Subject: Underwater robot for murky tanks and culverts

Hello,

We inspect reservoirs, flooded culverts and settling tanks, and we build and repair our own field equipment. Cameras see nothing in much of this water. We need a cylindrical, battery-powered underwater robot with thrusters. Later its nose will carry our array of up to twenty heated flow sensors, 0.3 kg in all, so room, supply and signal wiring for it must be there from the start. We expect to build one a year.

It works in fresh water of 5 to 25 °C, down to 10 m, sealed to IP68. It should make 0.8 m/s ahead, and dive, rise, turn and pitch while standing still. It needn't move sideways. It must pass a round 600 mm manhole, be no longer than 800 mm and weigh no more than 32 kg.

Our battery equipment runs at 22.2 V. Please keep the total draw to 190 W and give us two hours at full power. It should charge within ten hours from our 27 V, 3.5 A supply.

It runs by itself or on our Ethernet tether, which ends in a 6 mm shackle. We haul the robot out by that tether: allow 400 N straight and 200 N across. Thrusters get knocked, so allow 200 N lengthwise on each. At the surface it should report its position and talk to us by radio.

Before a launch the crew must see the charging state, and any water inside, without opening it. Someone beside it must be able to stop all thrusters from outside, even if the computer hangs.

In the field we want the electronics out within fifteen minutes, using hand keys only. Wearing parts should be standard sizes that we can change ourselves.

Materials, bought parts and outside work should stay near €12,000 a robot.

Regards,
Field Equipment

## Design

**From the brief to loads and volume**

1. *Loads.* Ten metres of water is 0.1 MPa. On a 250 mm end that is π/4 × 250² × 0.1 = 4.9 kN. Hull and thrusters show the flow about 0.074 m². With a drag coefficient of 1, 0.8 m/s takes ½ × 1000 × 0.074 × 0.8² = 24 N.

2. *Hull diameter: 250 mm.* A robot that hovers weighs what it displaces, so 32 kg is really a limit on volume. A 490 mm cylinder gives 24.1 litres, a hemispherical nose 4.1, and pods and fittings about 1.5: 29.7 litres. At 260 mm it would be 32.1, which is too heavy.

**A hull that shows its inside**

3. *Clear acrylic tube, 400 mm long, 8 mm wall.* An aluminium tube would be tougher, but it hides the charging lamps and screens radio and satellite receiver. Even an endless acrylic tube without end rings would buckle only at 2 × 3000/0.86 × (8/242)³ = 0.25 MPa. With a 6 mm wall the same sum gives 0.10 MPa, and the tube would depend on its rings to hold it round. The ends are bored to 238 mm for the seals. There the hoop stress is 0.1 × 125/6 = 2.1 MPa.

4. *Loose tube between two aluminium rings.* Bonded rings would save seals, but a scratched tube would then take its rings with it. Each ring seals in the tube with two O-rings. Four 6 mm stainless rods pull the rings together, and the tube carries the water's push. Wave washers under the bow screws let the acrylic grow.

5. *Round nose, flat stern.* The nose is a PVC dome with a 15 mm wall, hollow for the sensors' leads. A second dome astern would cut drag, but it would cover plugs, switch, charging socket and tether. Stronger stern motors must make up for the drag.

**Control without headway**

6. *Six thrusters.* One propeller with rudders needs fewer motors, but rudders do nothing at a standstill. Four thrusters sit on the stern's diagonals, 185 mm from the axis. Their lever is 131 mm, so opposed pairs turn or pitch the boat with 4 × 7 × 0.131 = 3.7 N m. Two upright ones amidships dive and lift it. The outermost point lies 230 mm from the axis.

7. *7 N from each.* Through a 45 mm propeller disc, 7 N needs water leaving at √(7/(1000 × 0.00159)) = 2.1 m/s. A 38 mm pitch at 4,300 rpm advances 2.7 m/s, which leaves room for slip. I estimate 0.035 N m for the propeller and 0.005 for the seals. The motor is rated 0.04, so it has no reserve. If the measured torque is higher, the lift pods need a stronger motor too. Right- and left-handed propellers are paired to cancel their torques.

**Pods that can be repaired**

8. *Own pods.* A closed thruster is simpler to buy, but as a rule a worn seal scraps it. Here a 36 mm brushed motor drives a 5 mm shaft directly. A 624 bearing takes thrust both ways, and two pressure-rated 5 x 10 x 4 lip seals keep the water out.

9. *Heat.* The motor takes 1.3 × 22.2 = 29 W and gives 18 W at the shaft, so 11 W is lost. The acetal shell conducts poorly. Motor mount and tail plug are therefore aluminium, screwed metal to metal, and the plug's collar stands in the water.

10. *Holding the pods.* Stainless hose clamps hold them in nylon cradles and cost far less than machined clamps. Each stern cradle is backed by a 24 x 6 mm stainless arm. At the arm's outer cap screw, 200 N bends it with 200 × 71/(19.5 × 6²/6) = 121 MPa; 316 stainless yields at about 205. The two lift pods sit on saddles under a band round the tube, over rubber.

**A rack that leaves by the stern**

11. *Two decks.* The lower deck's units and drivers fill some 330 mm of length. In line with the rest, they would bring the robot to about 1,020 mm. Stacked, it is 690 mm.

12. *Everything hangs on the stern cap.* The rack slides on two skids over rails. At the bow the flow sensors' board plugs itself into a floating socket. To draw the rack, unplug the two lift pods and undo eight M5 screws; the four stern pods come out with the cap.

13. *Energy.* Six two-cell packs make 22.2 V and 20 Ah, or 444 Wh. At 190 W and 90% discharge that lasts 2.1 h. The charger gives 3 A, so a full charge takes about 7.5 h.

14. *Stopping.* Main switch, watchdog and a magnet sensor inside the tube, near its port side, each open both a relay and a transistor in the motor supply. None of them needs the computer. The watchdog's program is still to be written.

15. *Leads.* Each pod's cable ends in a wet-mate plug on the stern cap. Inside, leads cross the top deck through edged windows and stay within the rings' 190 mm bore as the rack slides. Only the leak probe's limp feelers hang lower, and they fold under the keel.

**Hauling and trimming**

16. *A separate tether anchor.* The socket carries no pull. The anchor is a bent 4 mm stainless plate on two M5 screws. Worst is 200 N upward at its eye: 200 × 54/(29 × 4²/6) = 140 MPa across the screw holes, again under 205. A straight 400 N gives 400 × 21/(29 × 4²/6) = 109 MPa. The 10 mm eye takes the 6 mm shackle.

17. *Ballast low, with two adjustments.* A 3.5 kg keel hangs under the lower deck. Sliding it 4 mm tilts the boat by 3.5 × 4/(29.5 × 13) rad, about 2 degrees, if the centre of mass lies 13 mm under that of buoyancy. Steel plates of 90 g at bow and stern set the weight.

**Making one a year**

- Tube, rings, caps, plugs, mounts, couplings, shafts, pod shells, nose: turned from stock, then milled, drilled or ground where needed. Seal and bearing seats need this accuracy, and no tool has to be paid off.
- Decks, arms, anchor, keel and trim plates: laser-cut, bent where needed. Bends stay simple and holes stand clear of them.
- Guards, propellers, cradles, skids, pack stops: sintered nylon, which needs no moulds.
- Bought: motors, bearings, seals, clamps, glands, connectors, packs, computer and sensors. Circuit boards are etched and populated to our layout.

**Assembly**

1. Join shaft, bearing, coupling, mount and motor. Screw them into the sealed tail plug, then close the shell and add guard and propeller.
2. Build the lower deck with keel and skids, then the top deck, and fix both to the stern cap. Plug the packs in last.
3. Put rods and rails in the stern ring, slide the tube on, and close it with the bow ring and cap.
4. Slide in the rack and screw on the stern cap. Fit the bow trim plates and the nose, and test under vacuum.
5. Fit brackets, saddles, pods and anchor, and trim the boat in a tank.

**Check against the brief**

- Depth 10 m, IP68: strength met in the tube, in the stern cap (1.24 × 0.1 × (111/15)² = 7 MPa, some 21 at its ports, against 275) and in the nose (0.1 × 125/8 = 1.6 MPa beside its screw holes, against about 50); tightness to be tested.
- 0.8 m/s: missed by the sum, and to be tested. Four pods give 28 N at rest against 24 N of drag, but thrust falls with speed: with the jet still at 2.1 m/s, 28 × (2.1 − 0.8)/2.1 = 17 N is left. The stern pods need stronger motors, with propellers to match, for 24/4 = 6 N each at 0.8 m/s. Their size and heat have to be worked out, and the drivers must then hold all six to the present 173 W, since the 190 W must feed the electronics too.
- Dive, rise, turn, pitch at a standstill: provided; to be tested. The lift pods stand about 35 mm aft of the centre of buoyancy, so full lift pitches the boat 7 or 8 degrees unless the stern pairs correct it.
- Manhole 600 mm: met, 460 mm. Length 800 mm: met, 690 mm.
- Mass 32 kg: met by displacement, about 29.5 kg; tank trim confirms it.
- 22.2 V: met. 190 W: missed at peaks, where the drivers' 2.5 A limits allow 6 × 2.5 × 22.2 = 333 W; they need a common limit. Steady draw to be tested; the motors alone take 6 × 1.3 × 22.2 = 173 W.
- Two hours: 2.1 h at 190 W by the sum; to be tested at 5 °C, where the cells give less. Under 380 Wh there, larger packs are needed. Charging in ten hours: to be tested, about 7.5 h.
- Tether 400 N and 200 N: the anchor meets both. In a straight haul the rods carry at most 100 N each, and the bow washers may give 0.35 mm before they lie flat.
- 200 N on a thruster: met in the stern arms. The nylon cradles, the clamps' grip, and the lift pods' band on its rubber are to be tested.
- Sensor array: met for room, with the hollow nose; three bow plates make way for its 0.3 kg. Supply and wiring are there, with 26-way connector and sensor board, but not shown to suffice. Motors and present units leave at most 10 W, and the nose probe shares the 26 ways, so the buyer must state the sensors' power and cores. The nose must still be drilled for the sensors.
- Running by itself or by Ethernet: wired, but the programs aren't in the model yet. Radio and position: to be tested. The lift pods must hold the tube's crown out of the water.
- Charging state visible: met through the tube. Water visible: met in the hull through the tube, and in the nose by a lamp; missed in the pods. The nose is opaque, so with the main switch on its leak probe turns a lamp on the control board, in sight through the tube, from green to red. A dark lamp counts as wet. Water less than 4 mm deep under the probe doesn't reach it. A flooded pod doesn't show. Each pod needs a leak probe with a lamp too, and with feelers in the shell and in the aluminium tail plug, where a leak past the lip seals starts. It has to be worked out how the probe gets cores of its own in the pod's cable and connectors, and room for its leads beside the motor, which now fills its bore. Stop from outside: to be tested.
- 5 to 25 °C: met for the tube's growth if assembled near 20 °C. The washers' 0.35 mm covers 0.35/(400 × 54 × 10⁻⁶) = 16 K of warming, so the boat mustn't lie in hot sun. At 5 °C the tube shrinks 238 × 47 × 10⁻⁶ × 15 = 0.17 mm onto rings with 0.4 mm of play.
- Electronics out in fifteen minutes: to be timed; two plugs and eight screws.
- Standard wearing parts: met for O-rings and bearings. The lip seals must be a pressure-rated type. Missed for propellers, which are printed to order; a standard type must replace them, unless the buyer accepts printed spares. For the brushed motors a standard type has to be named.
- €12,000: not costed. Stock materials, hose clamps, flat sheet and the absence of moulds serve it.

I haven't yet put the changes for speed, for peak draw and for water in the pods into the model that follows. All three hold up its release, since the brief asks for them.

design.py (build123d, millimetres) builds the pieces and their assembly, and ends with product, the parts list, where each made piece names the folder of its shop programs. Its other words: bodies: what moves as one, the first standing still; joins: how the copies of a body hold; joints: a tree, each at 0 in the pose drawn; flexible: thin and springy; cables: drawn only; order: each copy with the way it comes from, and how far; show: about six seconds of the product at work; yearly: how many are made in a year; spec: the ratings, loads, sizes and flows of such a product; drives: what moves each axis; tools: tool points with their payload; balances: it walks, flies, swims or balances. Part 1 of 3:

FILE: design.py
"""A six-thruster research submarine, wired for a lateral line that its plain nose does not yet carry.

The nose points to -y, port is +x. A "station" is the distance aft of the nose's base.
"""
from math import acos, asin, atan2, cos, degrees, hypot, radians, sin, sqrt, tan

from build123d import *


# ---- Hull ----
HULL_D, HULL_L = 250, 490
HULL_R = HULL_D / 2
AXIS_H = 168  # the hull's axis above the floor
CAP_T, FLANGE_T, SPIGOT_L = 25, 20, 20
RING_L = FLANGE_T + SPIGOT_L
TUBE_L = HULL_L - 2 * (CAP_T + FLANGE_T)
TUBE_WALL = 8
LAND_D, LAND_L = 238, 22  # bored seal lands in the tube's ends: 2 mm a side cleans up any cast bore
RING_BORE = 190
SLIP, PLASTIC_SLIP = 0.2, 0.4  # play on the diameter in metal, and in plastics that shrink in cold water
LEAD = 1  # lead-in chamfer of the large pieces
EDGE = 0.4  # broken edges at the seams
SEAL_CORD, SEAL_DEPTH, SEAL_W = 4, 3.2, 5.3  # radial O-ring glands, squeezed 20%
SEAL_AT = (24, 32)
FACE_CORD, FACE_DEPTH, FACE_W = 3, 2.4, 4  # face O-ring glands, squeezed 20%
RING_SEAL_D, NOSE_SEAL_D = 223, 209  # mean diameters
PILOT_L, RECESS_D, FLOOR_T = 5, 176, 15
CAP_BOLTS, CAP_BOLT_R, CAP_BOLT_L, CAP_SINK = 8, 118, 25, 9  # M5
DOWEL_D, DOWEL_L, DOWEL_ANGLE = 4, 12, 101  # clocks each cap on its ring
ROD_D, ROD_R = 6, 103
ROD_SEAT, ROD_SINK, ROD_BOLT_L = 3, 25, 20  # M4
ROD_FLOAT, WAVE_GAP = 0.8, 0.85  # the rods only pull, on wave washers at the bow: the tube takes the water's push, and may grow and shrink
ROD_L = HULL_L - 2 * (CAP_T + RING_L - ROD_SEAT) - ROD_FLOAT
RAIL_D, RAIL_ANGLE = 12, 33  # two rails carry the rack from ring to ring, level with their bores; the angle counts from the bottom
RAIL_PIN_D, RAIL_PIN_L, RAIL_FLOAT = 6, 6, 0.8
RAIL_R, RAIL_L = (RING_BORE + RAIL_D) / 2, HULL_L - 2 * (CAP_T + RING_L) - RAIL_FLOAT
DIAGONALS = (135, 45, 225, 315)  # seen from ahead: upper starboard, upper port, lower starboard, lower port
NOSE_BOLTS, NOSE_BOLT_R, NOSE_HOLE_D = 8, 113, 10
NOSE_SEAT = 15  # for M5 x 25
SEAM_TURN, SEAM_REACH = 180 / NOSE_BOLTS, 56  # two seams cross at the nose's pole, midway between its screws; degrees
SEAM_D, SEAM_DEPTH = 2, 0.25  # they are ball-milled into the one-piece dome
NOSE_LIP_OUT, NOSE_LIP_AT = 1.6, 39  # each counterbore's feather edge is cut back
NOSE_BORE, NOSE_WALL, NOSE_CROWN_D = 200, 15, 40  # dry room for the flow sensors' leads
PORT_D, PORT_PITCH = 10, 1  # M10 x 1 ports in the stern cap
POD_PORT_X, POD_PORT_Z = (-36, 36, -11, 11, -58, 58), -10  # one socket for each pod
PORTS = {"vent": (-48, 52), "switch": (-17, 66), "charge": (17, 66), "pressure": (48, 52), "relief": (68, 28), "tether": (-47, -34)}
TRIM_SIZE, TRIM_T = (64, 60), 3  # 90 g a plate
BOW_TRIM_AT, BOW_PLATES, BOW_STUD_L = (0, -52), 17, 80  # under the nose
STERN_TRIM_AT, STERN_PLATES, STERN_STUD_L = (0, -66), 3, 35  # in the water, on the stern cap
STUD_DEPTH = 8  # M5; either stud takes three plates more than it has
ANCHOR_W, ANCHOR_T, ANCHOR_BEND, ANCHOR_FOOT = 40, 4, 5, 32  # takes the tether's pull, so that its socket takes none
ANCHOR_Z, ANCHOR_NECK, ANCHOR_L, ANCHOR_TIP_W, ANCHOR_TIP_R = 16, 24, 68, 22, 8  # its arm lies above the pods' plugs, and reaches past their cables
ANCHOR_EYE_D, ANCHOR_EYE_AT = 10, 56  # for a 6 mm shackle
ANCHOR_BOLT_X, ANCHOR_BOLT_H, ANCHOR_DEPTH = 11, 23, 9.5  # M5 x 12
FEED_D, FEED_PITCH = 16, 1.5  # M16 x 1.5 feed-through in the bow cap
BREATHER_D, BREATHER_AT = 4.2, (0, 80)  # opens the nose to the hull's air, so that vacuum test and relief valve serve both
NOSE_PROBE_AT, PROBE_SIZE = (0, -91), (20, 10, 6)  # leak probe at the bottom of the nose; the hull's has the same case
ARRAY_AT, ARRAY_PITCH, ARRAY_FLANGE_T = (0, -22), 48, 3  # the sensor board plugs into the bow cap as the rack goes home

# ---- Pods: z runs from the tip to the propeller ----
STERN_POD_R, STERN_POD_AT = 185, 428
SIDE_POD_X, SIDE_POD_AT = 189, 250
POD_CLOCK = -45
POD_R, BELLY_AT = 28, 55
BELLY_ARC, SHOULDER_ARC, TIP_ARC = 125, 70, 22
BELLY_TURN, SHOULDER_TURN = 9, 33
SHELL_L, COLLAR_L, CONE_END = 92, 4, 120
COLLAR_END = SHELL_L + COLLAR_L
SHELL_BORE, SHELL_FLOOR_D, SHELL_FLOOR = 38, 22, 9
SHELL_MOUTH_D, SHELL_RAMP = 40, (81.7, 84.5)  # the O-ring passes the screws' holes untouched, and is squeezed on a 20 degree ramp beyond them
MOTOR_BORE = 36.2  # close round the can, to pass its heat to the water
POD_GLAND_D, POD_GLAND_AF, POD_GLAND_H = 8, 11, 16
LOCK_SCREWS, SHELL_LOCK_AT, CONE_LOCK_AT = 3, 87, 107  # M3 set screws
LOCK_W, SHELL_LOCK_R, CONE_LOCK_R = 4, 17.5, 8.9  # the grooves that their tips enter
GUARD_FROM, GUARD_TO, GUARD_R, GUARD_TAIL_R, DUCT_R = 114, 137, 27, 25, 23.5
STRUTS, STRUT_T, STRUT_CHORD = 4, 3, 5.1
MOTOR_D, MOTOR_L, MOTOR_FACE = 35.8, 50, 70
MOTOR_PILOT_D, MOTOR_PILOT_L, MOTOR_PCD, MOTOR_SHAFT_L = 13, 4, 25, 12.5  # 540-size face
MOUNT_D, MOUNT_T, MOUNT_NECK_D, MOUNT_BORE = 36, 4, 16.5, 11
MOUNT_THREAD, MOUNT_PITCH, MOUNT_THREAD_FROM, MOUNT_THREAD_TO = 18, 1, 81, 87
PLUG_FROM, PLUG_TO, PLUG_BOSS_D = MOTOR_FACE + MOUNT_T, 111, 19.8
POD_CORD, POD_SEAL_AT, POD_SEAL_DEPTH, POD_SEAL_W = 2.5, 77, 2, 3.15
BEARING_BORE, BEARING_D, BEARING_W, BEARING_AT = 4, 13, 5, 92  # 624
BEARING_END = BEARING_AT + BEARING_W
LIP_D, LIP_W, LIP_GRIP, LIPS = 10, 4, 0.2, 2  # in tandem with grease between them, and seated from the wet end, so that the water presses them home
LIP_AT = PLUG_TO - LIPS * LIP_W
SHAFT_D, JOURNAL_D, FLAT_R = 5, 3.98, 1.5
SHAFT_FROM, SHAFT_TO = 83, 137
SHAFT_CONE = (118.6, 120)  # 20 degree lead-in for the seals' lips
DRIVE_PIN_D, DRIVE_PIN_L, DRIVE_PIN_AT = 2, 10, 123
HUB_BORE, HUB_SLOT = 4.1, (10.6, 2.3)
COUPLING_D, COUPLING_FROM, COUPLING_SCREWS = 10, 75, (78.5, 87)
PROP_D, PROP_PITCH, BLADES, PROP_FROM, PROP_TO = 45, 38, 3, 121, 130
BLADE_ROWS = ((4, 8, 2.2), (9, 11.5, 1.9), (14, 15.5, 1.6), (19, 18.5, 1.3), (23, 19, 1.2))  # radius, chord, thickness

# ---- What carries the pods: in a pod's frame, the hull lies toward -x ----
STRAP_AT, STRAP_W, STRAP_T, STRAP_ROOM = 54, 8, 0.6, 1.8
SIDE_POD_TOP = STRAP_AT  # a lift pod's strap and saddle are level with the hull's axis
BRACKET_T, BRACKET_FOOT, BRACKET_NECK = 20, 27, 13.5
BRACKET_FROM = HULL_L - BRACKET_T - STERN_POD_AT
BRACKET_LOOP, SADDLE_LOOP = (29, 15.5, 4), (41, 8, 3)  # the corners that a strap runs round: back, aside, radius
CRADLE_ANGLE = 53
BRACKET_BOLT_R, BRACKET_SINK = (133, 146), 4  # M3
ARM_W, ARM_T, ARM_FROM, ARM_TO, ARM_BOLT_R = 24, 6, 90, 152, (98, 114)  # 200 N on a pod bends it with 120 MPa
SADDLE_H, SADDLE_FOOT, PAD_W, PAD_H = 21, 29, 42, 43
LINER_W, LINER_T = 16, 1.5
BAND_R, BAND_T, BAND_SLOT = 133, 0.7, 3.2
TAIL_CENTRE, TAIL_R = (-27, 21), 108.5  # the hull band's spare end
WORM_D, WORM_L = 8, 14

# ---- Rack: places are (x, station); heights count from the hull's axis ----
DECK_T, DECK_BEND = 3, 4
TOP_DECK_W, TOP_DECK_Z = 180, 9
LOW_DECK_W, LOW_DECK_Z = 150, -54
TOP, LOW = TOP_DECK_Z + DECK_T, LOW_DECK_Z + DECK_T  # their upper faces
DISC_AT, DISC_T = 50, 8  # the rack's front bearing in the bow ring
DECK_FROM, DECK_TO = DISC_AT + DISC_T, HULL_L - FLOOR_T
TAB_W, TAB_H, TAB_HOLE_X, TAB_HOLE_H = 70, 22, 22, 14  # bent ends of the decks
POSTS = [(x, station) for station in (79, 245, 440) for x in (-69, 69)]
KEEL_AT, KEEL_L, KEEL_T, KEEL_GAP = 190, 252, 12, 36
KEEL_W, KEEL_CORNER = (56, 56, 44), 6
KEEL_BOLT_X, KEEL_BOLT_Y, KEEL_SLIDE = 16, 112, 4  # M6, in slots that set the pitch by 2 degrees either way, over half a trim plate's worth
SKID_AT, SKID_L, SKID_X, SKID_W = 234, 328, 52, 18  # the rack rides on two skids, over the rails and through the stern ring
SKID_RAMP, SKID_BOLT_Y = (20, 6), 154  # length and rise; M3
PACK_W, PACK_L, PACK_T, PACK_TO, PACK_LEAD_X = 74, 150, 16, 238, 26
TOP_PACK_X, LOW_PACK_X = 37.5, 36
MAT_T = 1  # rubber between pack and deck
TOP_BED, LOW_BED = TOP + MAT_T, LOW + MAT_T
STOP_W, STOP_L, STOP_PITCH, STOP_SEAT = 26, 12, 14, 9  # blocks at both ends of the upper packs, each on two M3 x 12
SHELF_T, SHELF_Z = 3, TOP_BED + 2 * PACK_T + 4  # the aft pair carries the satellite receiver above the packs, with room for them to swell
PACK_TIES = {"tie": (185, 4, 1.2), "strap": (116, 25, 1.2)}  # station, width, thickness
BELT_W, BELT_T = 22, 1
UNITS = {"computer": ((-41, 169), (64, 86, 48)), "inertial": ((-44, 286), (42, 56, 38)), "compass": ((-46, 108), (50, 28, 51)),
         "radio": ((-60, 414), (44, 26, 10)), "gps": ((0, 233), (34, 34, 12)), "stop": ((83, 150), (12, 26, 12))}  # middle; width, length, height
UNIT_HOLE_IN = 8  # their M3 holes lie this far inside their sides
# The computer's aft face takes three latched plugs: x; width, height; length inside and outside its socket
COMPUTER_PLUGS = {"CAN": (-58, (7, 7), (9, 9)), "Ethernet": (-41, (11.7, 6.6), (14, 14)), "Supply": (-24, (4, 7), (9, 9))}
COMPUTER_PLUG_Z, PLUG_PLAY = -17, 0.2
LATCH_W, LATCH_T, LATCH_GAP, LATCH_BARB, LATCH_TAB = 3.2, 0.7, 1.2, 0.5, 6
PROBE_Y, FEELER_Y, FEELER_HOLE_D, FEELER_MOUTH_D = -7, 6, 6.6, 9  # the leak probe lies in the keel's gap, and its feelers drop through the keel; from the keel's middle
FEELER_TIPS = (238, 246)  # they trail aft to the middle of the bilge, where 0.11 litre reaches them at 5 degrees of pitch either way
WINDOWS, WINDOW_SIZE = ((8, 250), (46, 337.5), (14, 448)), (28, 16)  # leads pass through the top deck, never round its edge
FEED_WINDOW, FEED_WINDOW_SIZE = (-81.5, 387), (11, 22)  # for the drivers' three leads, so that they clear the stern ring
PROBE_WINDOW = (35.5, 284)  # of the same size, in the lower deck between keel and skid
WINDOW_CORNER = 5
BLUE_D, BLUE_WAY = 5.5, (-84, 22)

# ---- Boards: size, mounting holes, and sockets as (kind, x, y, angle) ----
VOLTS, MOTOR_AMPS = 22.2, 1.3
PCB_T, PCB_CORNER, SPACER_H = 1.6, 2, 7
POWER_AT, BATTERY_AT, CONTROL_AT, DRIVER_AT = (-42, 326), (46, 294), (44, 392), [(x, 375) for x in (-47, 0, 47)]
# No plug fits a socket that it would harm: the bullets are of opposite sex, and switch, computer and drivers have blocks of three pitches
POWER = {"size": (80, 140), "holes": [*((x, y) for x in (-16, 35) for y in (-65, 65)), (-20, -8)], "sockets": {
    "plus": ("bullet", -33, -46, 0), "minus": ("sleeve", -21, -53, 0), "switch": ("fine", -30, -23, 90), "computer": ("wide", -30, -2, 90),
    **{f"driver {k + 1}": ("terminal", -30, 14 + 14 * k, 90) for k in range(3)},
    "bow bus": ("side", -31, -64, 180), "bus": ("xh4", 34, 22, 90), "stop": ("xh3", 34, -52, 90)}}
STRING_Y = {"a": -16, "b": 10}
BATTERY = {"size": (80, 68), "holes": [(x, y) for x in (-36, 36) for y in (-30, 30)], "sockets": {
    **{f"{string}{k + 1}": ("pack", -30 + 17 * k, y, 0) for string, y in STRING_Y.items() for k in range(3)},
    "plus": ("lead", 35, -6, 0), "minus": ("lead", 17, 0, 0), "charger": ("vh2", -24, 27, 0)}}
CONTROL = {"size": (70, 90), "holes": [(x, y) for x in (-31, 31) for y in (-41, 41)], "sockets": {
    "bus in": ("xh4", -29, -8, 90), "bus out": ("xh4", -14, -38, 0), "inertial": ("xh4", 10, -38, 0), "radio": ("xh4", -29, 16, 90),
    "leak": ("xh2", -18, 38, 0), "pressure": ("xh3", -4, 38, 0), "gps": ("xh4", 14, 38, 0), "nose lamp": ("lamp", 22, 0, 0)}}
DRIVER = {"size": (44, 100), "holes": [(x, y) for x in (-18, 18) for y in (-46, 46)], "sockets": {
    "bus in": ("xh4", 8, -37, 0), "bus out": ("xh4", -8, -37, 0), "power": ("vh2", -10, -23, 0), "motor a": ("vh2", -11, 38, 0), "motor b": ("vh2", 11, 38, 0)}}
SENSE = {"size": (100, 80), "holes": [(x, y) for x in (-45, 45) for y in (-35, 35)], "sockets": {
    "bus": ("side", -44, BLUE_WAY[1], 90), "array": ("array", *ARRAY_AT, 0)}}
SOCKET_SIZES = {"bullet": (6, 6, 20), "sleeve": (6, 6, 20), "fine": (9, 8, 18), "terminal": (12, 9, 22), "wide": (15, 9, 22), "pack": (13.8, 9.6, 20), "vh2": (8, 8.5, 16),
                "xh2": (7.4, 5.8, 10), "xh3": (9.9, 5.8, 10), "xh4": (12.4, 5.8, 10), "side": (14.9, 12, 6.2), "array": (40.6, 9, 9), "lamp": (5.8, 5.8, 8.6)}  # with their leads' plugs in
TERMINAL_PITCH, VH_PITCH = {"fine": 3.81, "terminal": 5.08, "wide": 7.62}, 3.96
PIN_HOLES = {"bullet": (3.75, (0,)), "sleeve": (3.75, (0,)), "lead": (3, (0,)), "vh2": (1.7, (-VH_PITCH / 2, VH_PITCH / 2))}  # for the heavy pins: diameter, places along x
ARRAY_WALL, ARRAY_FLOOR = 1.3, 2.5  # the array header's shroud

# ---- ISO metric coarse: pitch, clearance hole, cap head diameter, key ----
METRIC = {3: (0.5, 3.4, 5.5, 2.5), 4: (0.7, 4.5, 7, 3), 5: (0.8, 5.5, 8.5, 4), 6: (1, 6.6, 10, 5), 8: (1.25, 9, 13, 6)}
SINK_D, SINK_DEPTH = 6.72, 1.86  # ISO 10642 M3
WASHERS = {4: (9, 4.3, 0.8), 5: (10, 5.3, 1), 6: (12, 6.4, 1.6)}  # ISO 7089: outside, bore, thickness
INSERT_D, INSERT_L, INSERT_DEPTH = 4, 4, 6.5  # M3 heat-set inserts
UP, DOWN = (Align.CENTER, Align.CENTER, Align.MIN), (Align.CENTER, Align.CENTER, Align.MAX)


# ======== Helpers ========
def polar(r, angle):
    return r * cos(radians(angle)), r * sin(radians(angle))


def outline(points, plane=Plane.XY):
    """A closed sketch. A point with a third number is reached on an arc of that radius (positive: clockwise)."""
    with BuildSketch(plane) as sketch:
        with BuildLine():
            for a, b in zip(points, [*points[1:], points[0]]):
                if len(b) == 3:
                    RadiusArc(a[:2], b[:2], b[2])
                else:
                    Line(a[:2], b)
        make_face()
    return sketch.sketch


def half_section(points):
    """The section of a turned piece, as (radius, z)."""
    return outline(points, Plane.XZ)


def groove(floor_r, top_r, z, width):
    return half_section([(floor_r, z), (top_r, z), (top_r, z + width), (floor_r, z + width)])


def drilled_depth(d, depth):
    """How deep the core hole of a blind thread goes at full diameter."""
    return depth + 3 * METRIC[d][0]


def tapped(d, depth):
    """A blind tapped hole down from z = 0, with its core hole and drill point."""
    core, deep = (d - METRIC[d][0]) / 2, drilled_depth(d, depth)
    with BuildPart() as hole:
        revolve(half_section([(0, 0), (d / 2, 0), (d / 2, -depth), (core, -depth), (core, -deep), (0, -deep - 0.6 * core)]), Axis.Z)
    return hole.part


def countersunk(depth):
    """A hole for an M3 countersunk screw, down from z = 0."""
    r = METRIC[3][1] / 2
    with BuildPart() as hole:
        revolve(half_section([(0, 0), (SINK_D / 2, 0), (r, r - SINK_D / 2), (r, -depth), (0, -depth)]), Axis.Z)
    return hole.part


def radial(r, z, angle=0):
    """A place whose z points outward from the z axis."""
    return Rot(0, 0, angle) * Pos(r, 0, z) * Rot(0, 90, 0)


def ring_of(count, r, start=0):
    return [polar(r, start + k * 360 / count) for k in range(count)]


FLIP = Rot(180, 0, 0)
CAP_HOLES = ring_of(CAP_BOLTS, CAP_BOLT_R, 180 / CAP_BOLTS)
NOSE_THREADS, NOSE_HOLES = (ring_of(NOSE_BOLTS, NOSE_BOLT_R, start) for start in (0, SEAM_TURN))  # in the bow cap, and in the nose
NOSE_LIPS = ring_of(NOSE_BOLTS, NOSE_BOLT_R + NOSE_LIP_OUT, SEAM_TURN)
ROD_HOLES = [polar(ROD_R, a) for a in DIAGONALS]
RAIL_HOLES = [polar(RAIL_R, side * RAIL_ANGLE - 90) for side in (-1, 1)]
ARRAY_HOLES = [(ARRAY_AT[0] + side * ARRAY_PITCH / 2, ARRAY_AT[1]) for side in (-1, 1)]
ARM_HOLES = [polar(r, a) for a in DIAGONALS for r in ARM_BOLT_R]
ANCHOR_HOLES = [(side * ANCHOR_BOLT_X, ANCHOR_Z + ANCHOR_BOLT_H) for side in (-1, 1)]
DOWEL_HOLE = polar(CAP_BOLT_R, DOWEL_ANGLE)
STERN_PORTS = [*((x, POD_PORT_Z) for x in POD_PORT_X), *PORTS.values()]
LOCK_ANGLES = [k * 360 / LOCK_SCREWS for k in range(LOCK_SCREWS)]
FORE_HOLES = [(x, z) for x in (-TAB_HOLE_X, TAB_HOLE_X) for z in (TOP + TAB_HOLE_H, LOW + TAB_HOLE_H)]
AFT_HOLES = [(x, z) for z in (LOW_DECK_Z - TAB_HOLE_H, TOP + TAB_HOLE_H) for x in (-TAB_HOLE_X, TAB_HOLE_X)]
M5_DEPTH, M4_DEPTH, M3_DEPTH = 11.5, 9.5, 7.5  # blind threads of the hull


# ======== Hull ========
TUBE_MOUTH = [(LAND_D / 2 + 1.5, 0), (LAND_D / 2, 3.5), (LAND_D / 2, LAND_L), (HULL_R - TUBE_WALL, LAND_L + 2)]


def make_hull_tube():
    with BuildPart() as tube:
        far_mouth = [(r, TUBE_L - z) for r, z in TUBE_MOUTH]
        revolve(half_section([(HULL_R, 0), (HULL_R, TUBE_L), *far_mouth, *TUBE_MOUTH[::-1]]), Axis.Z)
    return tube.part


SPIGOT_R, PILOT_R = (LAND_D - PLASTIC_SLIP) / 2, (RING_BORE - SLIP) / 2
SEAL_FLOOR_R = LAND_D / 2 - SEAL_DEPTH
RING_OUTSIDE = [(HULL_R - EDGE, 0), (HULL_R, EDGE), (HULL_R, FLANGE_T - EDGE), (HULL_R - EDGE, FLANGE_T),
                (SPIGOT_R, FLANGE_T), (SPIGOT_R, RING_L - LEAD), (SPIGOT_R - LEAD, RING_L)]
RING_INSIDE = [(RING_BORE / 2 + LEAD, 0), (RING_BORE / 2, LEAD), (RING_BORE / 2, RING_L - LEAD), (RING_BORE / 2 + LEAD, RING_L)]
ROD_SINK_D, DOWEL_DEPTH = 9.5, 8.5


def make_end_ring():
    """z = 0 is the face that takes a cap; the spigot stands in the tube."""
    with BuildPart() as ring:
        revolve(half_section(RING_OUTSIDE + RING_INSIDE[::-1]), Axis.Z)
        for z in SEAL_AT:
            revolve(groove(SEAL_FLOOR_R, HULL_R, z, SEAL_W), Axis.Z, mode=Mode.SUBTRACT)
        revolve(groove((RING_SEAL_D - FACE_W) / 2, (RING_SEAL_D + FACE_W) / 2, 0, FACE_DEPTH), Axis.Z, mode=Mode.SUBTRACT)
        with Locations(*[Pos(*p) * FLIP for p in CAP_HOLES]):
            add(tapped(5, M5_DEPTH), mode=Mode.SUBTRACT)
        with Locations(*ROD_HOLES):
            Cylinder(ROD_SINK_D / 2, ROD_SINK, align=UP, mode=Mode.SUBTRACT)
            Cylinder(METRIC[4][1] / 2, RING_L, align=UP, mode=Mode.SUBTRACT)
        with Locations(*[(*p, RING_L) for p in ROD_HOLES]):
            Cylinder((ROD_D + SLIP) / 2, ROD_SEAT, align=DOWN, mode=Mode.SUBTRACT)
        with Locations(*[(*p, RING_L) for p in RAIL_HOLES]):
            Cylinder((RAIL_PIN_D + SLIP) / 2, RAIL_PIN_L + RAIL_FLOAT, align=DOWN, mode=Mode.SUBTRACT)
        with Locations(DOWEL_HOLE):
            Cylinder(DOWEL_D / 2, DOWEL_DEPTH - 0.5, align=UP, mode=Mode.SUBTRACT)
            Cylinder(DOWEL_D / 2 - 0.1, DOWEL_DEPTH, align=UP, mode=Mode.SUBTRACT)
    return ring.part


CAP_OUTSIDE = [(HULL_R - EDGE, 0), (HULL_R, EDGE), (HULL_R, CAP_T - EDGE), (HULL_R - EDGE, CAP_T),
               (PILOT_R, CAP_T), (PILOT_R, CAP_T + PILOT_L - LEAD), (PILOT_R - LEAD, CAP_T + PILOT_L)]
CAP_RECESS = [(RECESS_D / 2 + LEAD, CAP_T + PILOT_L), (RECESS_D / 2, CAP_T + PILOT_L - LEAD), (RECESS_D / 2, FLOOR_T + LEAD), (RECESS_D / 2 - LEAD, FLOOR_T)]
NOSE_PILOT_R = (NOSE_BORE - PLASTIC_SLIP) / 2
NOSE_PILOT = [(NOSE_PILOT_R - LEAD, -PILOT_L), (NOSE_PILOT_R, LEAD - PILOT_L), (NOSE_PILOT_R, 0)]
CAP_SINK_D = 9.5


def cap_fixing():
    """The holes by which either cap is screwed to its ring."""
    with BuildPart() as holes:
        with Locations(*CAP_HOLES):
            Cylinder(CAP_SINK_D / 2, CAP_SINK, align=UP)
            Cylinder(METRIC[5][1] / 2, CAP_T, align=UP)
        with Locations((*DOWEL_HOLE, CAP_T)):
            Cylinder((DOWEL_D + SLIP) / 2, PILOT_L + 1, align=DOWN)
    return holes.part


def make_bow_cap():
    """z = 0 is the face that takes the nose."""
    with BuildPart() as cap:
        revolve(half_section([(0, -PILOT_L), *NOSE_PILOT, *CAP_OUTSIDE, *CAP_RECESS, (0, FLOOR_T)]), Axis.Z)
        revolve(groove((NOSE_SEAL_D - FACE_W) / 2, (NOSE_SEAL_D + FACE_W) / 2, 0, FACE_DEPTH), Axis.Z, mode=Mode.SUBTRACT)
        add(cap_fixing(), mode=Mode.SUBTRACT)
        with Locations(*[Pos(*p) * FLIP for p in NOSE_THREADS]):
            add(tapped(5, M5_DEPTH), mode=Mode.SUBTRACT)
        with Locations(Pos(*BOW_TRIM_AT, -PILOT_L) * FLIP):
            add(tapped(5, STUD_DEPTH), mode=Mode.SUBTRACT)
        with Locations(Pos(*NOSE_PROBE_AT, -PILOT_L) * FLIP, *[Pos(*p, FLOOR_T) for p in ARRAY_HOLES]):
            add(tapped(3, M3_DEPTH), mode=Mode.SUBTRACT)
        with Locations(BREATHER_AT):
            Hole(BREATHER_D / 2)
        Hole(FEED_D / 2)
    return cap.part


def make_stern_cap():
    """z = 0 is the wet face; the rack stands on the floor of the recess."""
    with BuildPart() as cap:
        revolve(half_section([(0, 0), *CAP_OUTSIDE, *CAP_RECESS, (0, FLOOR_T)]), Axis.Z)
        add(cap_fixing(), mode=Mode.SUBTRACT)
        with Locations(*[Pos(*p) * FLIP for p in CAP_HOLES]):  # the counterbores' mouths lie open to the hand, and are broken
            CounterSinkHole(CAP_SINK_D / 2, CAP_SINK_D / 2 + EDGE, CAP_SINK, 90)
        with Locations(*[Pos(*p) * FLIP for p in ARM_HOLES]):
            add(tapped(4, M4_DEPTH), mode=Mode.SUBTRACT)
        with Locations(*[(*p, FLOOR_T) for p in AFT_HOLES]):
            add(tapped(4, M4_DEPTH - 1), mode=Mode.SUBTRACT)
        with Locations(Pos(*STERN_TRIM_AT) * FLIP):
            add(tapped(5, STUD_DEPTH), mode=Mode.SUBTRACT)
        with Locations(*[Pos(*p) * FLIP for p in ANCHOR_HOLES]):
            add(tapped(5, ANCHOR_DEPTH), mode=Mode.SUBTRACT)
        with Locations(*STERN_PORTS):
            Hole(PORT_D / 2)
    return cap.part


ANCHOR_BEND_OUT, ANCHOR_CORNER = ANCHOR_BEND + ANCHOR_T, 4


def anchor_plan():
    """The anchor's arm, from its bend aft."""
    half = [(ANCHOR_W / 2, ANCHOR_BEND_OUT), (ANCHOR_W / 2, ANCHOR_NECK), (ANCHOR_TIP_W / 2, ANCHOR_L)]
    with BuildSketch() as plan:
        Polygon(*half, *((-x, y) for x, y in half[::-1]), align=None)
        fillet(plan.vertices().group_by(Axis.Y)[-1], ANCHOR_TIP_R)
        with Locations((0, ANCHOR_EYE_AT)):
            Circle(ANCHOR_EYE_D / 2, mode=Mode.SUBTRACT)
    return plan.sketch


def make_tether_anchor():
    """The tether's thimble is shackled to its eye, and a slack loop goes on to the socket. y = 0 is the stern cap's face."""
    out = ANCHOR_BEND_OUT
    with BuildPart() as anchor:
        extrude(outline([(out, 0), (0, out, out), (0, ANCHOR_FOOT), (ANCHOR_T, ANCHOR_FOOT), (ANCHOR_T, out), (out, ANCHOR_T, -ANCHOR_BEND)], Plane.YZ), ANCHOR_W / 2, both=True)
        fillet(anchor.edges().filter_by(Axis.Y).group_by(Axis.Z)[-1], ANCHOR_CORNER)
        with Locations(*[Pos(x, ANCHOR_T, ANCHOR_BOLT_H) * Rot(-90, 0, 0) for x, _ in ANCHOR_HOLES]):
            Hole(METRIC[5][1] / 2)
        extrude(anchor_plan(), ANCHOR_T, dir=(0, 0, 1))
    return anchor.part


NOSE_INNER_R = HULL_R - NOSE_WALL
NOSE_OUTSIDE = [(HULL_R, 0), (0, HULL_R, -HULL_R)]
NOSE_CROWN = sqrt(NOSE_INNER_R**2 - (NOSE_CROWN_D / 2) ** 2)
NOSE_INSIDE = [(NOSE_BORE / 2 + LEAD, 0), (NOSE_BORE / 2, LEAD), (NOSE_BORE / 2, sqrt(NOSE_INNER_R**2 - (NOSE_BORE / 2) ** 2)),
               (NOSE_CROWN_D / 2, NOSE_CROWN, -NOSE_INNER_R)]
SEAM_R = HULL_R + SEAM_D / 2 - SEAM_DEPTH
SEAM_END = polar(SEAM_R, 90 - SEAM_REACH)


def seam():
    """The ball's way over the pole, along x."""
    with BuildPart() as way:
        with BuildSketch(Plane.YZ.rotated((0, -SEAM_REACH, 0))):
            with Locations((0, SEAM_R)):
                Circle(SEAM_D / 2)
        revolve(axis=Axis.Y, revolution_arc=2 * SEAM_REACH)
    return way.part


def make_nose():
    with BuildPart() as nose:
        revolve(half_section([(0, 0), *NOSE_OUTSIDE]), Axis.Z)
        revolve(half_section([(0, 0), *NOSE_INSIDE, (0, NOSE_CROWN)]), Axis.Z, mode=Mode.SUBTRACT)
        with Locations(*NOSE_HOLES):
            Cylinder(METRIC[5][1] / 2, NOSE_SEAT, align=UP, mode=Mode.SUBTRACT)
        with Locations(*[(*p, NOSE_SEAT) for p in NOSE_HOLES], *[(*p, NOSE_LIP_AT) for p in NOSE_LIPS]):
            Cylinder(NOSE_HOLE_D / 2, HULL_R, align=UP, mode=Mode.SUBTRACT)
        with PolarLocations(0, 2, angular_range=180):
            add(seam(), mode=Mode.SUBTRACT)
    return nose.part


def make_trim_plate():
    """One from each end lightens the boat by 170 g and leaves it level; the nut clamps any number."""
    with BuildPart() as plate:
        with BuildSketch():
            RectangleRounded(*TRIM_SIZE, 8)
            Circle(METRIC[5][1] / 2, mode=Mode.SUBTRACT)
        extrude(amount=TRIM_T)
    return plate.part


def make_tie_rod():
    with BuildPart() as rod:
        Cylinder(ROD_D / 2, ROD_L, align=UP)
        chamfer(rod.edges().filter_by(GeomType.CIRCLE), 0.3)
        with Locations(FLIP, Pos(0, 0, ROD_L)):
            add(tapped(4, M4_DEPTH), mode=Mode.SUBTRACT)
    return rod.part


RAIL_END = [(RAIL_PIN_D / 2 - 0.5, -RAIL_PIN_L), (RAIL_PIN_D / 2, 0.5 - RAIL_PIN_L), (RAIL_PIN_D / 2, 0), (RAIL_D / 2 - LEAD, 0), (RAIL_D / 2, LEAD)]


def make_guide_rail():
    """Its pins stand in the two rings."""
    with BuildPart() as rail:
        far_end = [(r, RAIL_L - z) for r, z in RAIL_END[::-1]]
        revolve(half_section([(0, -RAIL_PIN_L), *RAIL_END, *far_end, (0, RAIL_L + RAIL_PIN_L)]), Axis.Z)
    return rail.part


# ======== Thruster pod ========
def pod_r(z):
    """The pod's radius on the long arc that runs from its belly to the end of the tail cone."""
    return POD_R - BELLY_ARC + sqrt(BELLY_ARC**2 - (z - BELLY_AT) ** 2)


def egg():
    """Two tangent arcs from the tip to the start of the belly's long arc."""
    a, b = radians(BELLY_TURN), radians(SHOULDER_TURN)
    r1, z1 = POD_R - BELLY_ARC * (1 - cos(a)), BELLY_AT - BELLY_ARC * sin(a)
    r2, z2 = r1 - SHOULDER_ARC * (cos(a) - cos(b)), z1 - SHOULDER_ARC * (sin(b) - sin(a))
    c = asin(sin(b) + z2 / TIP_ARC)
    return [(r2 - TIP_ARC * (cos(b) - cos(c)), 0), (r2, z2, -TIP_ARC), (r1, z1, -SHOULDER_ARC)]


SHELL_OUTSIDE = [*egg(), (pod_r(SHELL_L), SHELL_L, -BELLY_ARC)]
SHELL_INSIDE = [(SHELL_MOUTH_D / 2 + 0.4, SHELL_L), (SHELL_MOUTH_D / 2, SHELL_L - 1), (SHELL_MOUTH_D / 2, SHELL_RAMP[1]), (SHELL_BORE / 2, SHELL_RAMP[0]),
                (SHELL_BORE / 2, MOTOR_FACE - 1), (MOTOR_BORE / 2, MOTOR_FACE - 3), (MOTOR_BORE / 2, MOTOR_FACE - MOTOR_L - 1), (SHELL_FLOOR_D / 2, SHELL_FLOOR)]


def make_pod_shell():
    with BuildPart() as shell:
        revolve(half_section([(POD_GLAND_D / 2, 0), *SHELL_OUTSIDE, *SHELL_INSIDE, (POD_GLAND_D / 2, SHELL_FLOOR)]), Axis.Z)
        with Locations(*[radial(POD_R, SHELL_LOCK_AT, a) for a in LOCK_ANGLES]):
            Cylinder(3 / 2, POD_R / 2, align=DOWN, mode=Mode.SUBTRACT)
    return shell.part


PLUG_R, PLUG_PILOT_R, PLUG_PILOT_AT = SHELL_BORE / 2 - 0.05, SHELL_MOUTH_D / 2 - 0.05, SHELL_LOCK_AT + LOCK_W / 2
PLUG_TAP_TO = MOUNT_THREAD_TO + 1.5 * MOUNT_PITCH
PLUG_CORE_TO = PLUG_TAP_TO + 1.7 * MOUNT_PITCH
PLUG_CORE_R = (MOUNT_THREAD - MOUNT_PITCH) / 2
PLUG_FRONT = [(PLUG_R - 0.6, PLUG_FROM), (PLUG_R, PLUG_FROM + 1), (PLUG_R, PLUG_PILOT_AT), (PLUG_PILOT_R - 0.4, PLUG_PILOT_AT), (PLUG_PILOT_R, PLUG_PILOT_AT + 0.4),
              (PLUG_PILOT_R, SHELL_L), (pod_r(SHELL_L), SHELL_L)]
PLUG_TAIL = [(pod_r(COLLAR_END), COLLAR_END), (PLUG_BOSS_D / 2, COLLAR_END), (PLUG_BOSS_D / 2, PLUG_TO - 0.6), (PLUG_BOSS_D / 2 - 0.6, PLUG_TO)]
BEARING_LAND_R, PLUG_RELIEF_TO = 5.3, BEARING_END + 1  # the shoulder touches the outer ring only
PLUG_SEATS = [(PLUG_CORE_R, PLUG_CORE_TO), (BEARING_D / 2 + 0.3, PLUG_CORE_TO), (BEARING_D / 2, PLUG_CORE_TO + 0.5), (BEARING_D / 2, BEARING_END),
              (BEARING_LAND_R, BEARING_END), (BEARING_LAND_R, PLUG_RELIEF_TO)]
LIP_SEAT = [(LIP_D / 2 + 0.3, PLUG_TO), (LIP_D / 2, PLUG_TO - 0.6), (LIP_D / 2, LIP_AT)]
PLUG_HOLE_D = 6
PLUG_GROOVES = [(SHELL_BORE / 2 - POD_SEAL_DEPTH, POD_SEAL_AT, POD_SEAL_W), (SHELL_LOCK_R, SHELL_LOCK_AT - LOCK_W / 2, LOCK_W), (CONE_LOCK_R, CONE_LOCK_AT - LOCK_W / 2, LOCK_W)]


def make_tail_plug():
    """Closes the shell and carries motor, bearing and lip seals; its collar is the grey ring, and gives the motor's heat to the water."""
    with BuildPart() as plug:
        revolve(half_section([(0, PLUG_FROM), *PLUG_FRONT, *PLUG_TAIL, (0, PLUG_TO)]), Axis.Z)
        thread = [(MOUNT_THREAD / 2, PLUG_FROM), (MOUNT_THREAD / 2, PLUG_TAP_TO), (PLUG_CORE_R, PLUG_TAP_TO)]
        revolve(half_section([(0, PLUG_FROM), *thread, *PLUG_SEATS, (0, PLUG_RELIEF_TO)]), Axis.Z, mode=Mode.SUBTRACT)
        revolve(half_section([(0, PLUG_TO), *LIP_SEAT, (0, LIP_AT)]), Axis.Z, mode=Mode.SUBTRACT)
        Cylinder(PLUG_HOLE_D / 2, PLUG_TO, align=UP, mode=Mode.SUBTRACT)
        for floor_r, z, width in PLUG_GROOVES:
            revolve(groove(floor_r, POD_R, z, width), Axis.Z, mode=Mode.SUBTRACT)
    return plug.part


MOUNT_PILOT_R, MOUNT_END = BEARING_D / 2 - 0.025, BEARING_AT - 0.05
MOUNT_OUTSIDE = [(MOUNT_D / 2, MOTOR_FACE), (MOUNT_D / 2, PLUG_FROM), (MOUNT_NECK_D / 2, PLUG_FROM), (MOUNT_NECK_D / 2, MOUNT_THREAD_FROM),
                 (MOUNT_THREAD / 2, MOUNT_THREAD_FROM), (MOUNT_THREAD / 2, MOUNT_THREAD_TO - 0.7), (MOUNT_THREAD / 2 - 0.7, MOUNT_THREAD_TO),
                 (MOUNT_PILOT_R, MOUNT_THREAD_TO), (MOUNT_PILOT_R, MOUNT_END - 0.3), (MOUNT_PILOT_R - 0.3, MOUNT_END)]
MOUNT_SEAT = [(MOTOR_PILOT_D / 2 + 0.3, MOTOR_FACE), (MOTOR_PILOT_D / 2, MOTOR_FACE + 0.3), (MOTOR_PILOT_D / 2, MOTOR_FACE + MOTOR_PILOT_L + 0.5),
              (MOUNT_BORE / 2, MOTOR_FACE + MOTOR_PILOT_L + 0.5)]
MOTOR_HOLES = ring_of(2, MOTOR_PCD / 2, 90)
KEY_HOLE_D = 3.5  # for the coupling's set screw


def make_motor_mount():
    """Screws into the plug; its tip pilots in the bearing's seat and keeps the outer ring in."""
    with BuildPart() as mount:
        revolve(half_section([*MOUNT_OUTSIDE, (MOUNT_BORE / 2, MOUNT_END), *MOUNT_SEAT[::-1]]), Axis.Z)
        with Locations(*[(*p, PLUG_FROM) for p in MOTOR_HOLES]):
            add(countersunk(MOUNT_T), mode=Mode.SUBTRACT)
        with Locations(radial(0, COUPLING_SCREWS[0])):
            Cylinder(KEY_HOLE_D / 2, MOUNT_D, align=UP, mode=Mode.SUBTRACT)
    return mount.part


COUPLING_OUTSIDE = [(COUPLING_D / 2 - 0.3, COUPLING_FROM), (COUPLING_D / 2, COUPLING_FROM + 0.3), (COUPLING_D / 2, BEARING_AT - 1.8),
                    (3.2, BEARING_AT - 0.5), (3.2, BEARING_AT)]


def make_coupling():
    """Its nose bears on the bearing's inner ring, and takes the thrust astern."""
    with BuildPart() as coupling:
        revolve(half_section([(BEARING_BORE / 2, COUPLING_FROM), *COUPLING_OUTSIDE, (BEARING_BORE / 2, BEARING_AT)]), Axis.Z)
        with Locations(*[radial(0, z) for z in COUPLING_SCREWS]):
            Cylinder(3 / 2, COUPLING_D, align=UP, mode=Mode.SUBTRACT)
    return coupling.part


SHAFT_FRONT = [(JOURNAL_D / 2 - 0.3, SHAFT_FROM), (JOURNAL_D / 2, SHAFT_FROM + 0.3), (JOURNAL_D / 2, BEARING_AT), (BEARING_BORE / 2, BEARING_AT),
               (BEARING_BORE / 2, BEARING_END), (SHAFT_D / 2, BEARING_END)]
SHAFT_TAIL = [(SHAFT_D / 2, SHAFT_CONE[0]), (4 / 2, SHAFT_CONE[1]), (4 / 2, SHAFT_TO - 0.5), (4 / 2 - 0.5, SHAFT_TO)]
SHAFT_FLAT_L = 5


def make_propeller_shaft():
    """A flat for the coupling's screw; a cross hole and an M4 thread for the propeller."""
    with BuildPart() as shaft:
        revolve(half_section([(0, SHAFT_FROM), *SHAFT_FRONT, *SHAFT_TAIL, (0, SHAFT_TO)]), Axis.Z)
        with Locations((FLAT_R, 0, COUPLING_SCREWS[1])):
            Box(SHAFT_D, SHAFT_D, SHAFT_FLAT_L, align=(Align.MIN, Align.CENTER, Align.CENTER), mode=Mode.SUBTRACT)
        with Locations(radial(0, DRIVE_PIN_AT)):
            Cylinder(DRIVE_PIN_D / 2, SHAFT_D, mode=Mode.SUBTRACT)
    return shaft.part


CONE_BORE, CONE_FLOOR = PLUG_BOSS_D + 0.5, PLUG_TO + 0.5  # the floor shuts the lip seals in
CONE_INSERT_R = CONE_BORE / 2 + 1.2 + INSERT_L


def make_guard():
    """Tail cone, struts and duct."""
    with BuildPart() as guard:
        revolve(half_section([(CONE_BORE / 2 + 0.5, COLLAR_END), (pod_r(COLLAR_END), COLLAR_END), (pod_r(CONE_END), CONE_END, -BELLY_ARC), (SHAFT_D / 2 + 1, CONE_END),
                              (SHAFT_D / 2 + 1, CONE_FLOOR), (CONE_BORE / 2, CONE_FLOOR), (CONE_BORE / 2, COLLAR_END + 0.5)]), Axis.Z)
        revolve(half_section([(GUARD_R - 1.8, GUARD_FROM + 0.6), (GUARD_R - 0.2, GUARD_FROM + 0.9, -0.85), (GUARD_TAIL_R, GUARD_TO, -70),
                              (DUCT_R, GUARD_TO), (DUCT_R, CONE_END)]), Axis.Z)
        with BuildSketch(Plane.YZ.offset(CONE_BORE / 2 - 2)) as strut:
            with Locations((0, CONE_END - 0.2 - STRUT_CHORD / 2)):
                SlotOverall(STRUT_CHORD, STRUT_T, rotation=90)
        spoke = extrude(strut.sketch, GUARD_R - CONE_BORE / 2 + 0.8, mode=Mode.PRIVATE)
        with PolarLocations(0, STRUTS):
            add(spoke)
        with Locations(*[radial(POD_R, CONE_LOCK_AT, a) for a in LOCK_ANGLES]):
            Cylinder(METRIC[3][1] / 2, POD_R - CONE_LOCK_R, align=DOWN, mode=Mode.SUBTRACT)
            Cylinder(INSERT_D / 2, POD_R - CONE_INSERT_R + INSERT_L, align=DOWN, mode=Mode.SUBTRACT)
    return guard.part


def propeller(hand):
    """Three blades of even pitch on a hub whose closed slot takes the drive pin and keeps it in; hand is 1 for right, -1 for left."""
    middle = (PROP_FROM + PROP_TO) / 2
    with BuildPart() as blade:
        for r, chord, thick in BLADE_ROWS:
            with BuildSketch(Plane.YZ.offset(r)):
                with Locations((0, middle)):
                    SlotOverall(chord, thick, rotation=hand * degrees(atan2(PROP_PITCH, 6.283 * r)))
        loft()
        Cylinder(PROP_D / 2, GUARD_TO, align=UP, mode=Mode.INTERSECT)
    with BuildPart() as prop:
        revolve(half_section([(0, PROP_FROM), (8, PROP_FROM), (5.5, PROP_TO), (0, PROP_TO)]), Axis.Z)
        with PolarLocations(0, BLADES):
            add(blade.part)
        with Locations((0, 0, PROP_TO)):
            Hole(HUB_BORE / 2)
        with Locations((0, 0, DRIVE_PIN_AT + DRIVE_PIN_D / 2)):
            Box(*HUB_SLOT, PROP_TO - PROP_FROM, align=DOWN, mode=Mode.SUBTRACT)
    return prop.part


def make_right_propeller():
    return propeller(1)


def make_left_propeller():
    return propeller(-1)


# ======== Brackets, saddles and their bands ========
def flank_angle(corners):
    """Where a strap that comes from these corners meets the pod, from -x."""
    back, aside, r = corners
    return degrees(atan2(aside, back) + acos((POD_R - r) / hypot(back, aside)))


def strap_loop(corners, grow=0, z=0):
    """What a pod's strap encloses: the pod and the neck of its cradle."""
    back, aside, r = corners
    big, small = POD_R + grow, r + grow
    u, v = polar(1, 180 - flank_angle(corners))
    return outline([(big, 0, -big), (big * u, big * v, -big), (-back + small * u, aside + small * v), (-back - small, aside, -small), (-back - small, -aside),
                    (-back + small * u, -aside - small * v, -small), (big * u, -big * v)], Plane.XY.offset(z))


def strap_band(corners, thick, width):
    z = STRAP_AT - width / 2
    with BuildPart() as band:
        extrude(strap_loop(corners, thick, z), width, dir=(0, 0, 1))
        extrude(strap_loop(corners, 0, z), width, dir=(0, 0, 1), mode=Mode.SUBTRACT)
    return band.part


def cradle_half(corners):
    """From a cradle's tip to its shoulder, just proud of the strap's way."""
    back, aside, r = corners
    angle = flank_angle(corners)
    tip = polar((POD_R + 0.3) / cos(radians(angle - CRADLE_ANGLE)), 180 - CRADLE_ANGLE)
    u, v = polar(r + 0.3, 180 - angle)
    return [polar(POD_R - 1, 180 - CRADLE_ANGLE), tip, (-back + u, aside + v)]


def both_halves(half):
    """A half outline at +y, closed by its mirror image."""
    arcs = [p[2:] for p in half[1:]] + [()]
    return [*half, *((p[0], -p[1], *arc) for p, arc in zip(half[::-1], arcs[::-1]))]


def make_stern_bracket():
    foot = sqrt(HULL_R**2 - BRACKET_FOOT**2) - STERN_POD_R
    half = [*cradle_half(BRACKET_LOOP), (-42, BRACKET_NECK + 1.3, -40), (foot + 7, BRACKET_NECK + 4, 12), (foot + 1.5, BRACKET_FOOT, 40), (foot - 3, BRACKET_FOOT)]
    with BuildPart() as bracket:
        extrude(outline(both_halves(half), Plane.XY.offset(BRACKET_FROM)), BRACKET_T, dir=(0, 0, 1))
        with Locations((-STERN_POD_R, 0)):
            Cylinder(HULL_R, GUARD_TO, align=UP, mode=Mode.SUBTRACT)
        revolve(half_section([(0, 0), *SHELL_OUTSIDE, (0, SHELL_L)]), Axis.Z, mode=Mode.SUBTRACT)
        add(strap_band(BRACKET_LOOP, STRAP_ROOM, STRAP_W + 1), mode=Mode.SUBTRACT)
        with Locations(*[Pos(r - STERN_POD_R, 0, BRACKET_FROM) * FLIP for r in BRACKET_BOLT_R]):
            CounterBoreHole(METRIC[3][1] / 2, 6.2 / 2, BRACKET_SINK)
    return bracket.part


def arm_plan():
    with BuildSketch() as plan:
        with Locations(((ARM_FROM + ARM_TO) / 2, 0)):
            RectangleRounded(ARM_TO - ARM_FROM, ARM_W, 4)
    return plan.sketch


def make_bracket_arm():
    """Reaches from the stern cap's face out behind a bracket; x is the distance from the hull's axis."""
    with BuildPart() as arm:
        extrude(arm_plan(), ARM_T)
        with Locations(*[(r, 0) for r in ARM_BOLT_R]):
            Hole(METRIC[4][1] / 2)
        with Locations(*[(r, 0) for r in BRACKET_BOLT_R]):
            Hole(3 / 2)
    return arm.part

def make_side_saddle():
    """The pod's strap runs through a closed tunnel in the middle of its neck, and its cradle holds the pod above and below the belly."""
    hull, middle = HULL_R - SIDE_POD_X, STRAP_AT
    half = [*cradle_half(SADDLE_LOOP), (hull + 10, 16, 10), (hull + 4, SADDLE_FOOT - 3, 40), (hull - 0.5, SADDLE_FOOT, -5), (hull - 5, SADDLE_FOOT)]
    ramp = [(hull - 5, PAD_H / 2), (hull + 1.2, PAD_H / 2), (hull + 6, SADDLE_H / 2 - 1)]
    with BuildPart() as saddle:
        extrude(outline(both_halves(ramp), Plane.XZ.shift_origin((0, 0, middle))), PAD_W / 2, both=True)
        fillet([e for e in saddle.edges() if abs(abs(e.center().Y) - PAD_W / 2) < 0.01 and abs(abs(e.center().Z - middle) - PAD_H / 2) < 0.01], 3)
        extrude(outline(both_halves(half), Plane.XY.offset(middle)), SADDLE_H / 2, both=True)
        with Locations(Pos(-SIDE_POD_X, 0, middle) * Rot(90, 0, 0)):
            Cylinder(HULL_R, HULL_D, mode=Mode.SUBTRACT)
            Cylinder(HULL_R + LINER_T, LINER_W + 1, mode=Mode.SUBTRACT)
        revolve(half_section([(0, 0), *SHELL_OUTSIDE, (0, SHELL_L)]), Axis.Z, mode=Mode.SUBTRACT)
        add(strap_band(SADDLE_LOOP, STRAP_ROOM, STRAP_W + 1), mode=Mode.SUBTRACT)
        with Locations((BAND_R - SIDE_POD_X, 0, middle)):
            Box(BAND_SLOT, STRAP_W + 1, PAD_H, align=(Align.MIN, Align.CENTER, Align.CENTER), mode=Mode.SUBTRACT)
    return saddle.part


LINER_GAP = 2  # degrees between its ends, under the hull


def make_band_liner():
    """Self-adhesive rubber strip; it keeps the steel band off the acrylic."""
    with BuildPart() as liner:
        revolve(groove(HULL_R, HULL_R + LINER_T, -LINER_W / 2, LINER_W), Axis.Z, 360 - LINER_GAP)
    return liner.part


def worm_housing():
    """The screw housing of a worm-drive clamp: it stands on x = 0, with its screw along y."""
    middle = WORM_D / 2 + 0.4
    with BuildPart() as housing:
        with Locations((middle / 2, 0)):
            Box(middle, WORM_L - 3, STRAP_W + 1)
        with Locations(Pos(middle, 0) * Rot(90, 0, 0)):
            Cylinder(WORM_D / 2, WORM_L)
            Cylinder(WORM_D / 2 - STRAP_T, WORM_L, mode=Mode.SUBTRACT)
            Cylinder(WORM_D / 4, WORM_L)
        with BuildSketch(Plane.XZ.offset(WORM_L / 2)):
            with Locations((middle, 0)):
                RegularPolygon(7 / 2, 6, major_radius=False)
        extrude(amount=4.5)
        with Locations((middle, -WORM_L / 2 - 4.5)):
            Box(1.2, 3, WORM_D + 1, mode=Mode.SUBTRACT)
    return housing.part


def loose_tail(centre, r, start, end, thick):
    """The end of a band, beyond its housing."""
    with BuildPart() as tail:
        revolve(groove(r, r + thick, -STRAP_W / 2, STRAP_W), Axis.Z, end - start)
    return Pos(*centre) * Rot(0, 0, start) * tail.part


def band_slots(r, start, end):
    """The slots that the worm runs in."""
    return [Rot(0, 0, start + k * degrees(2.5 / r)) * Pos(r, 0) for k in range(int(radians(end - start) * r / 2.5))]


def pod_clamp(corners, housing_angle, slots, tail=False):
    with BuildPart() as clamp:
        add(strap_band(corners, STRAP_T, STRAP_W))
        with Locations(*[Pos(0, 0, STRAP_AT) * place for place in band_slots(POD_R, *slots)]):
            Box(3, 0.9, STRAP_W / 2, mode=Mode.SUBTRACT)
        with Locations(Rot(0, 0, housing_angle) * Pos(POD_R + 0.1, 0, STRAP_AT)):
            add(worm_housing())
        if tail:
            add(Pos(0, 0, STRAP_AT) * loose_tail((-13, -2), 43.5, -124, 10, STRAP_T))
    return clamp.part


def make_stern_clamp():
    return pod_clamp(BRACKET_LOOP, -54, (-30, 100))


def make_long_clamp():
    return pod_clamp(BRACKET_LOOP, 12, (-100, -12), tail=True)


def make_side_clamp():
    return pod_clamp(SADDLE_LOOP, 105, (-112, 30))


def band_loop(grow):
    """What the hull band encloses: the liner and both saddles."""
    r, x, y = HULL_R + LINER_T + grow, BAND_R + grow, SADDLE_H / 2 + grow / 4
    u, v = polar(r, degrees(atan2(y, x) + acos(r / hypot(x, y))))
    return outline([(x, -y), (x, y), (u, v), (-u, v, -r), (-x, y), (-x, -y), (-u, -v), (u, -v, -r)])


def make_hull_band():
    """Its worm lies on top; the spare end arches down into the starboard saddle."""
    with BuildPart() as band:
        extrude(band_loop(BAND_T), STRAP_W / 2, both=True)
        extrude(band_loop(0), STRAP_W / 2, both=True, mode=Mode.SUBTRACT)
        with Locations(Rot(0, 0, 94) * Pos(HULL_R + LINER_T + 0.1, 0) * FLIP):
            add(worm_housing())
        add(loose_tail(TAIL_CENTRE, TAIL_R, 81, 189, BAND_T))
        with Locations(*band_slots(HULL_R + LINER_T, 106, 158), *[Pos(*TAIL_CENTRE) * place for place in band_slots(TAIL_R, 98, 186)]):
            Box(3, 0.9, STRAP_W / 2, mode=Mode.SUBTRACT)
    return band.part


# ======== Rack ========
def unit_holes(name):
    """Where a bought unit is screwed down, about its own middle."""
    x = UNITS[name][1][0] / 2 - UNIT_HOLE_IN
    y = UNITS[name][1][1] / 2 - UNIT_HOLE_IN
    others = {"computer": [(u, v) for u in (-x, x) for v in (-y, y)], "compass": [(-x / 2, 0), (x / 2, 0)], "stop": [(0, -y), (0, y)]}
    return others.get(name, [(-x, 0), (x, 0)])


def shifted(points, by):
    return [(x + by[0], y + by[1]) for x, y in points]


LOW_UNITS, TOP_UNITS = ("computer", "inertial", "compass"), ("radio", "stop")
FENCE_PLAY = 0.8
FENCE_X, FENCE_W, FENCE_BOSS, FENCE_H = LOW_PACK_X - PACK_W / 2 - FENCE_PLAY, 6, 10, 24
FENCE_HOLES = [(FENCE_X - 1, y) for y in (PACK_TO - PACK_L - FENCE_PLAY - FENCE_BOSS / 2, PACK_TO + FENCE_PLAY + FENCE_BOSS / 2)]
FORE_STOP_AT, AFT_STOP_AT = PACK_TO - PACK_L - FENCE_PLAY - STOP_L / 2, PACK_TO + FENCE_PLAY + STOP_L / 2
STOP_PLACES = [(x, station) for station in (FORE_STOP_AT, AFT_STOP_AT) for x in (-TOP_PACK_X, TOP_PACK_X)]
STOP_BORES = [(-STOP_PITCH / 2, 0), (STOP_PITCH / 2, 0)]
STOP_HOLES = [p for at in STOP_PLACES for p in shifted(STOP_BORES, at)]
GPS_HOLES = shifted(unit_holes("gps"), UNITS["gps"][0])
SKID_HOLES = [(side * SKID_X, SKID_AT + y) for side in (1, -1) for y in (-SKID_BOLT_Y, SKID_BOLT_Y)]
LOW_SUNK = [*POSTS, *FENCE_HOLES, *(p for name in LOW_UNITS for p in shifted(unit_holes(name), UNITS[name][0]))]
TOP_SUNK = [p for name in TOP_UNITS for p in shifted(unit_holes(name), UNITS[name][0])]
LOW_TAPPED = [p for at in DRIVER_AT for p in shifted(DRIVER["holes"], at)]
TOP_TAPPED = [*shifted(POWER["holes"], POWER_AT), *shifted(BATTERY["holes"], BATTERY_AT), *shifted(CONTROL["holes"], CONTROL_AT), *STOP_HOLES]
KEEL_HOLES = [(x, y) for y in (-KEEL_BOLT_Y, KEEL_BOLT_Y) for x in (-KEEL_BOLT_X, KEEL_BOLT_X)]
PROBE_AT = (0, KEEL_AT + PROBE_Y, LOW_DECK_Z - KEEL_T)
BEND_OUT = DECK_BEND + DECK_T
STACK_X = TOP_PACK_X + PACK_W / 2
BELT_X = LOW_PACK_X + PACK_W / 2


def deck_plan(width):
    """The flat of a deck between its two bends."""
    fore, aft = DECK_FROM + BEND_OUT, DECK_TO - BEND_OUT
    half = [(TAB_W / 2, fore), (TAB_W / 2, fore + 6), (width / 2 - 5, fore + 6), (width / 2, fore + 11, -5), (width / 2, aft - 20), (TAB_W / 2, aft - 6), (TAB_W / 2, aft)]
    with BuildSketch() as plan:
        add(outline([(0, fore), *half, (0, aft)]))
        mirror(about=Plane.YZ)
    return plan.sketch


def top_deck_plan():
    with BuildSketch() as plan:
        add(deck_plan(TOP_DECK_W))
        with Locations(*WINDOWS):
            RectangleRounded(*WINDOW_SIZE, WINDOW_CORNER, mode=Mode.SUBTRACT)
        with Locations(FEED_WINDOW):
            RectangleRounded(*FEED_WINDOW_SIZE, WINDOW_CORNER, mode=Mode.SUBTRACT)
        for station, width, _ in PACK_TIES.values():
            with Locations((-STACK_X - 1.6, station), (STACK_X + 1.6, station)):
                Rectangle(3.2, width + 1, mode=Mode.SUBTRACT)
        with Locations(*POSTS):
            Circle(METRIC[3][1] / 2, mode=Mode.SUBTRACT)
    return plan.sketch


def low_deck_plan():
    with BuildSketch() as plan:
        add(deck_plan(LOW_DECK_W))
        with Locations((-BELT_X - 2, KEEL_AT), (BELT_X + 2, KEEL_AT)):
            Rectangle(4, BELT_W + 2, mode=Mode.SUBTRACT)
        with Locations(*shifted(KEEL_HOLES, (0, KEEL_AT))):
            SlotCenterToCenter(2 * KEEL_SLIDE, METRIC[6][1], rotation=90, mode=Mode.SUBTRACT)
        with Locations(*SKID_HOLES):
            Circle(METRIC[3][1] / 2, mode=Mode.SUBTRACT)
        with Locations(PROBE_WINDOW):
            RectangleRounded(*FEED_WINDOW_SIZE, WINDOW_CORNER, mode=Mode.SUBTRACT)
    return plan.sketch
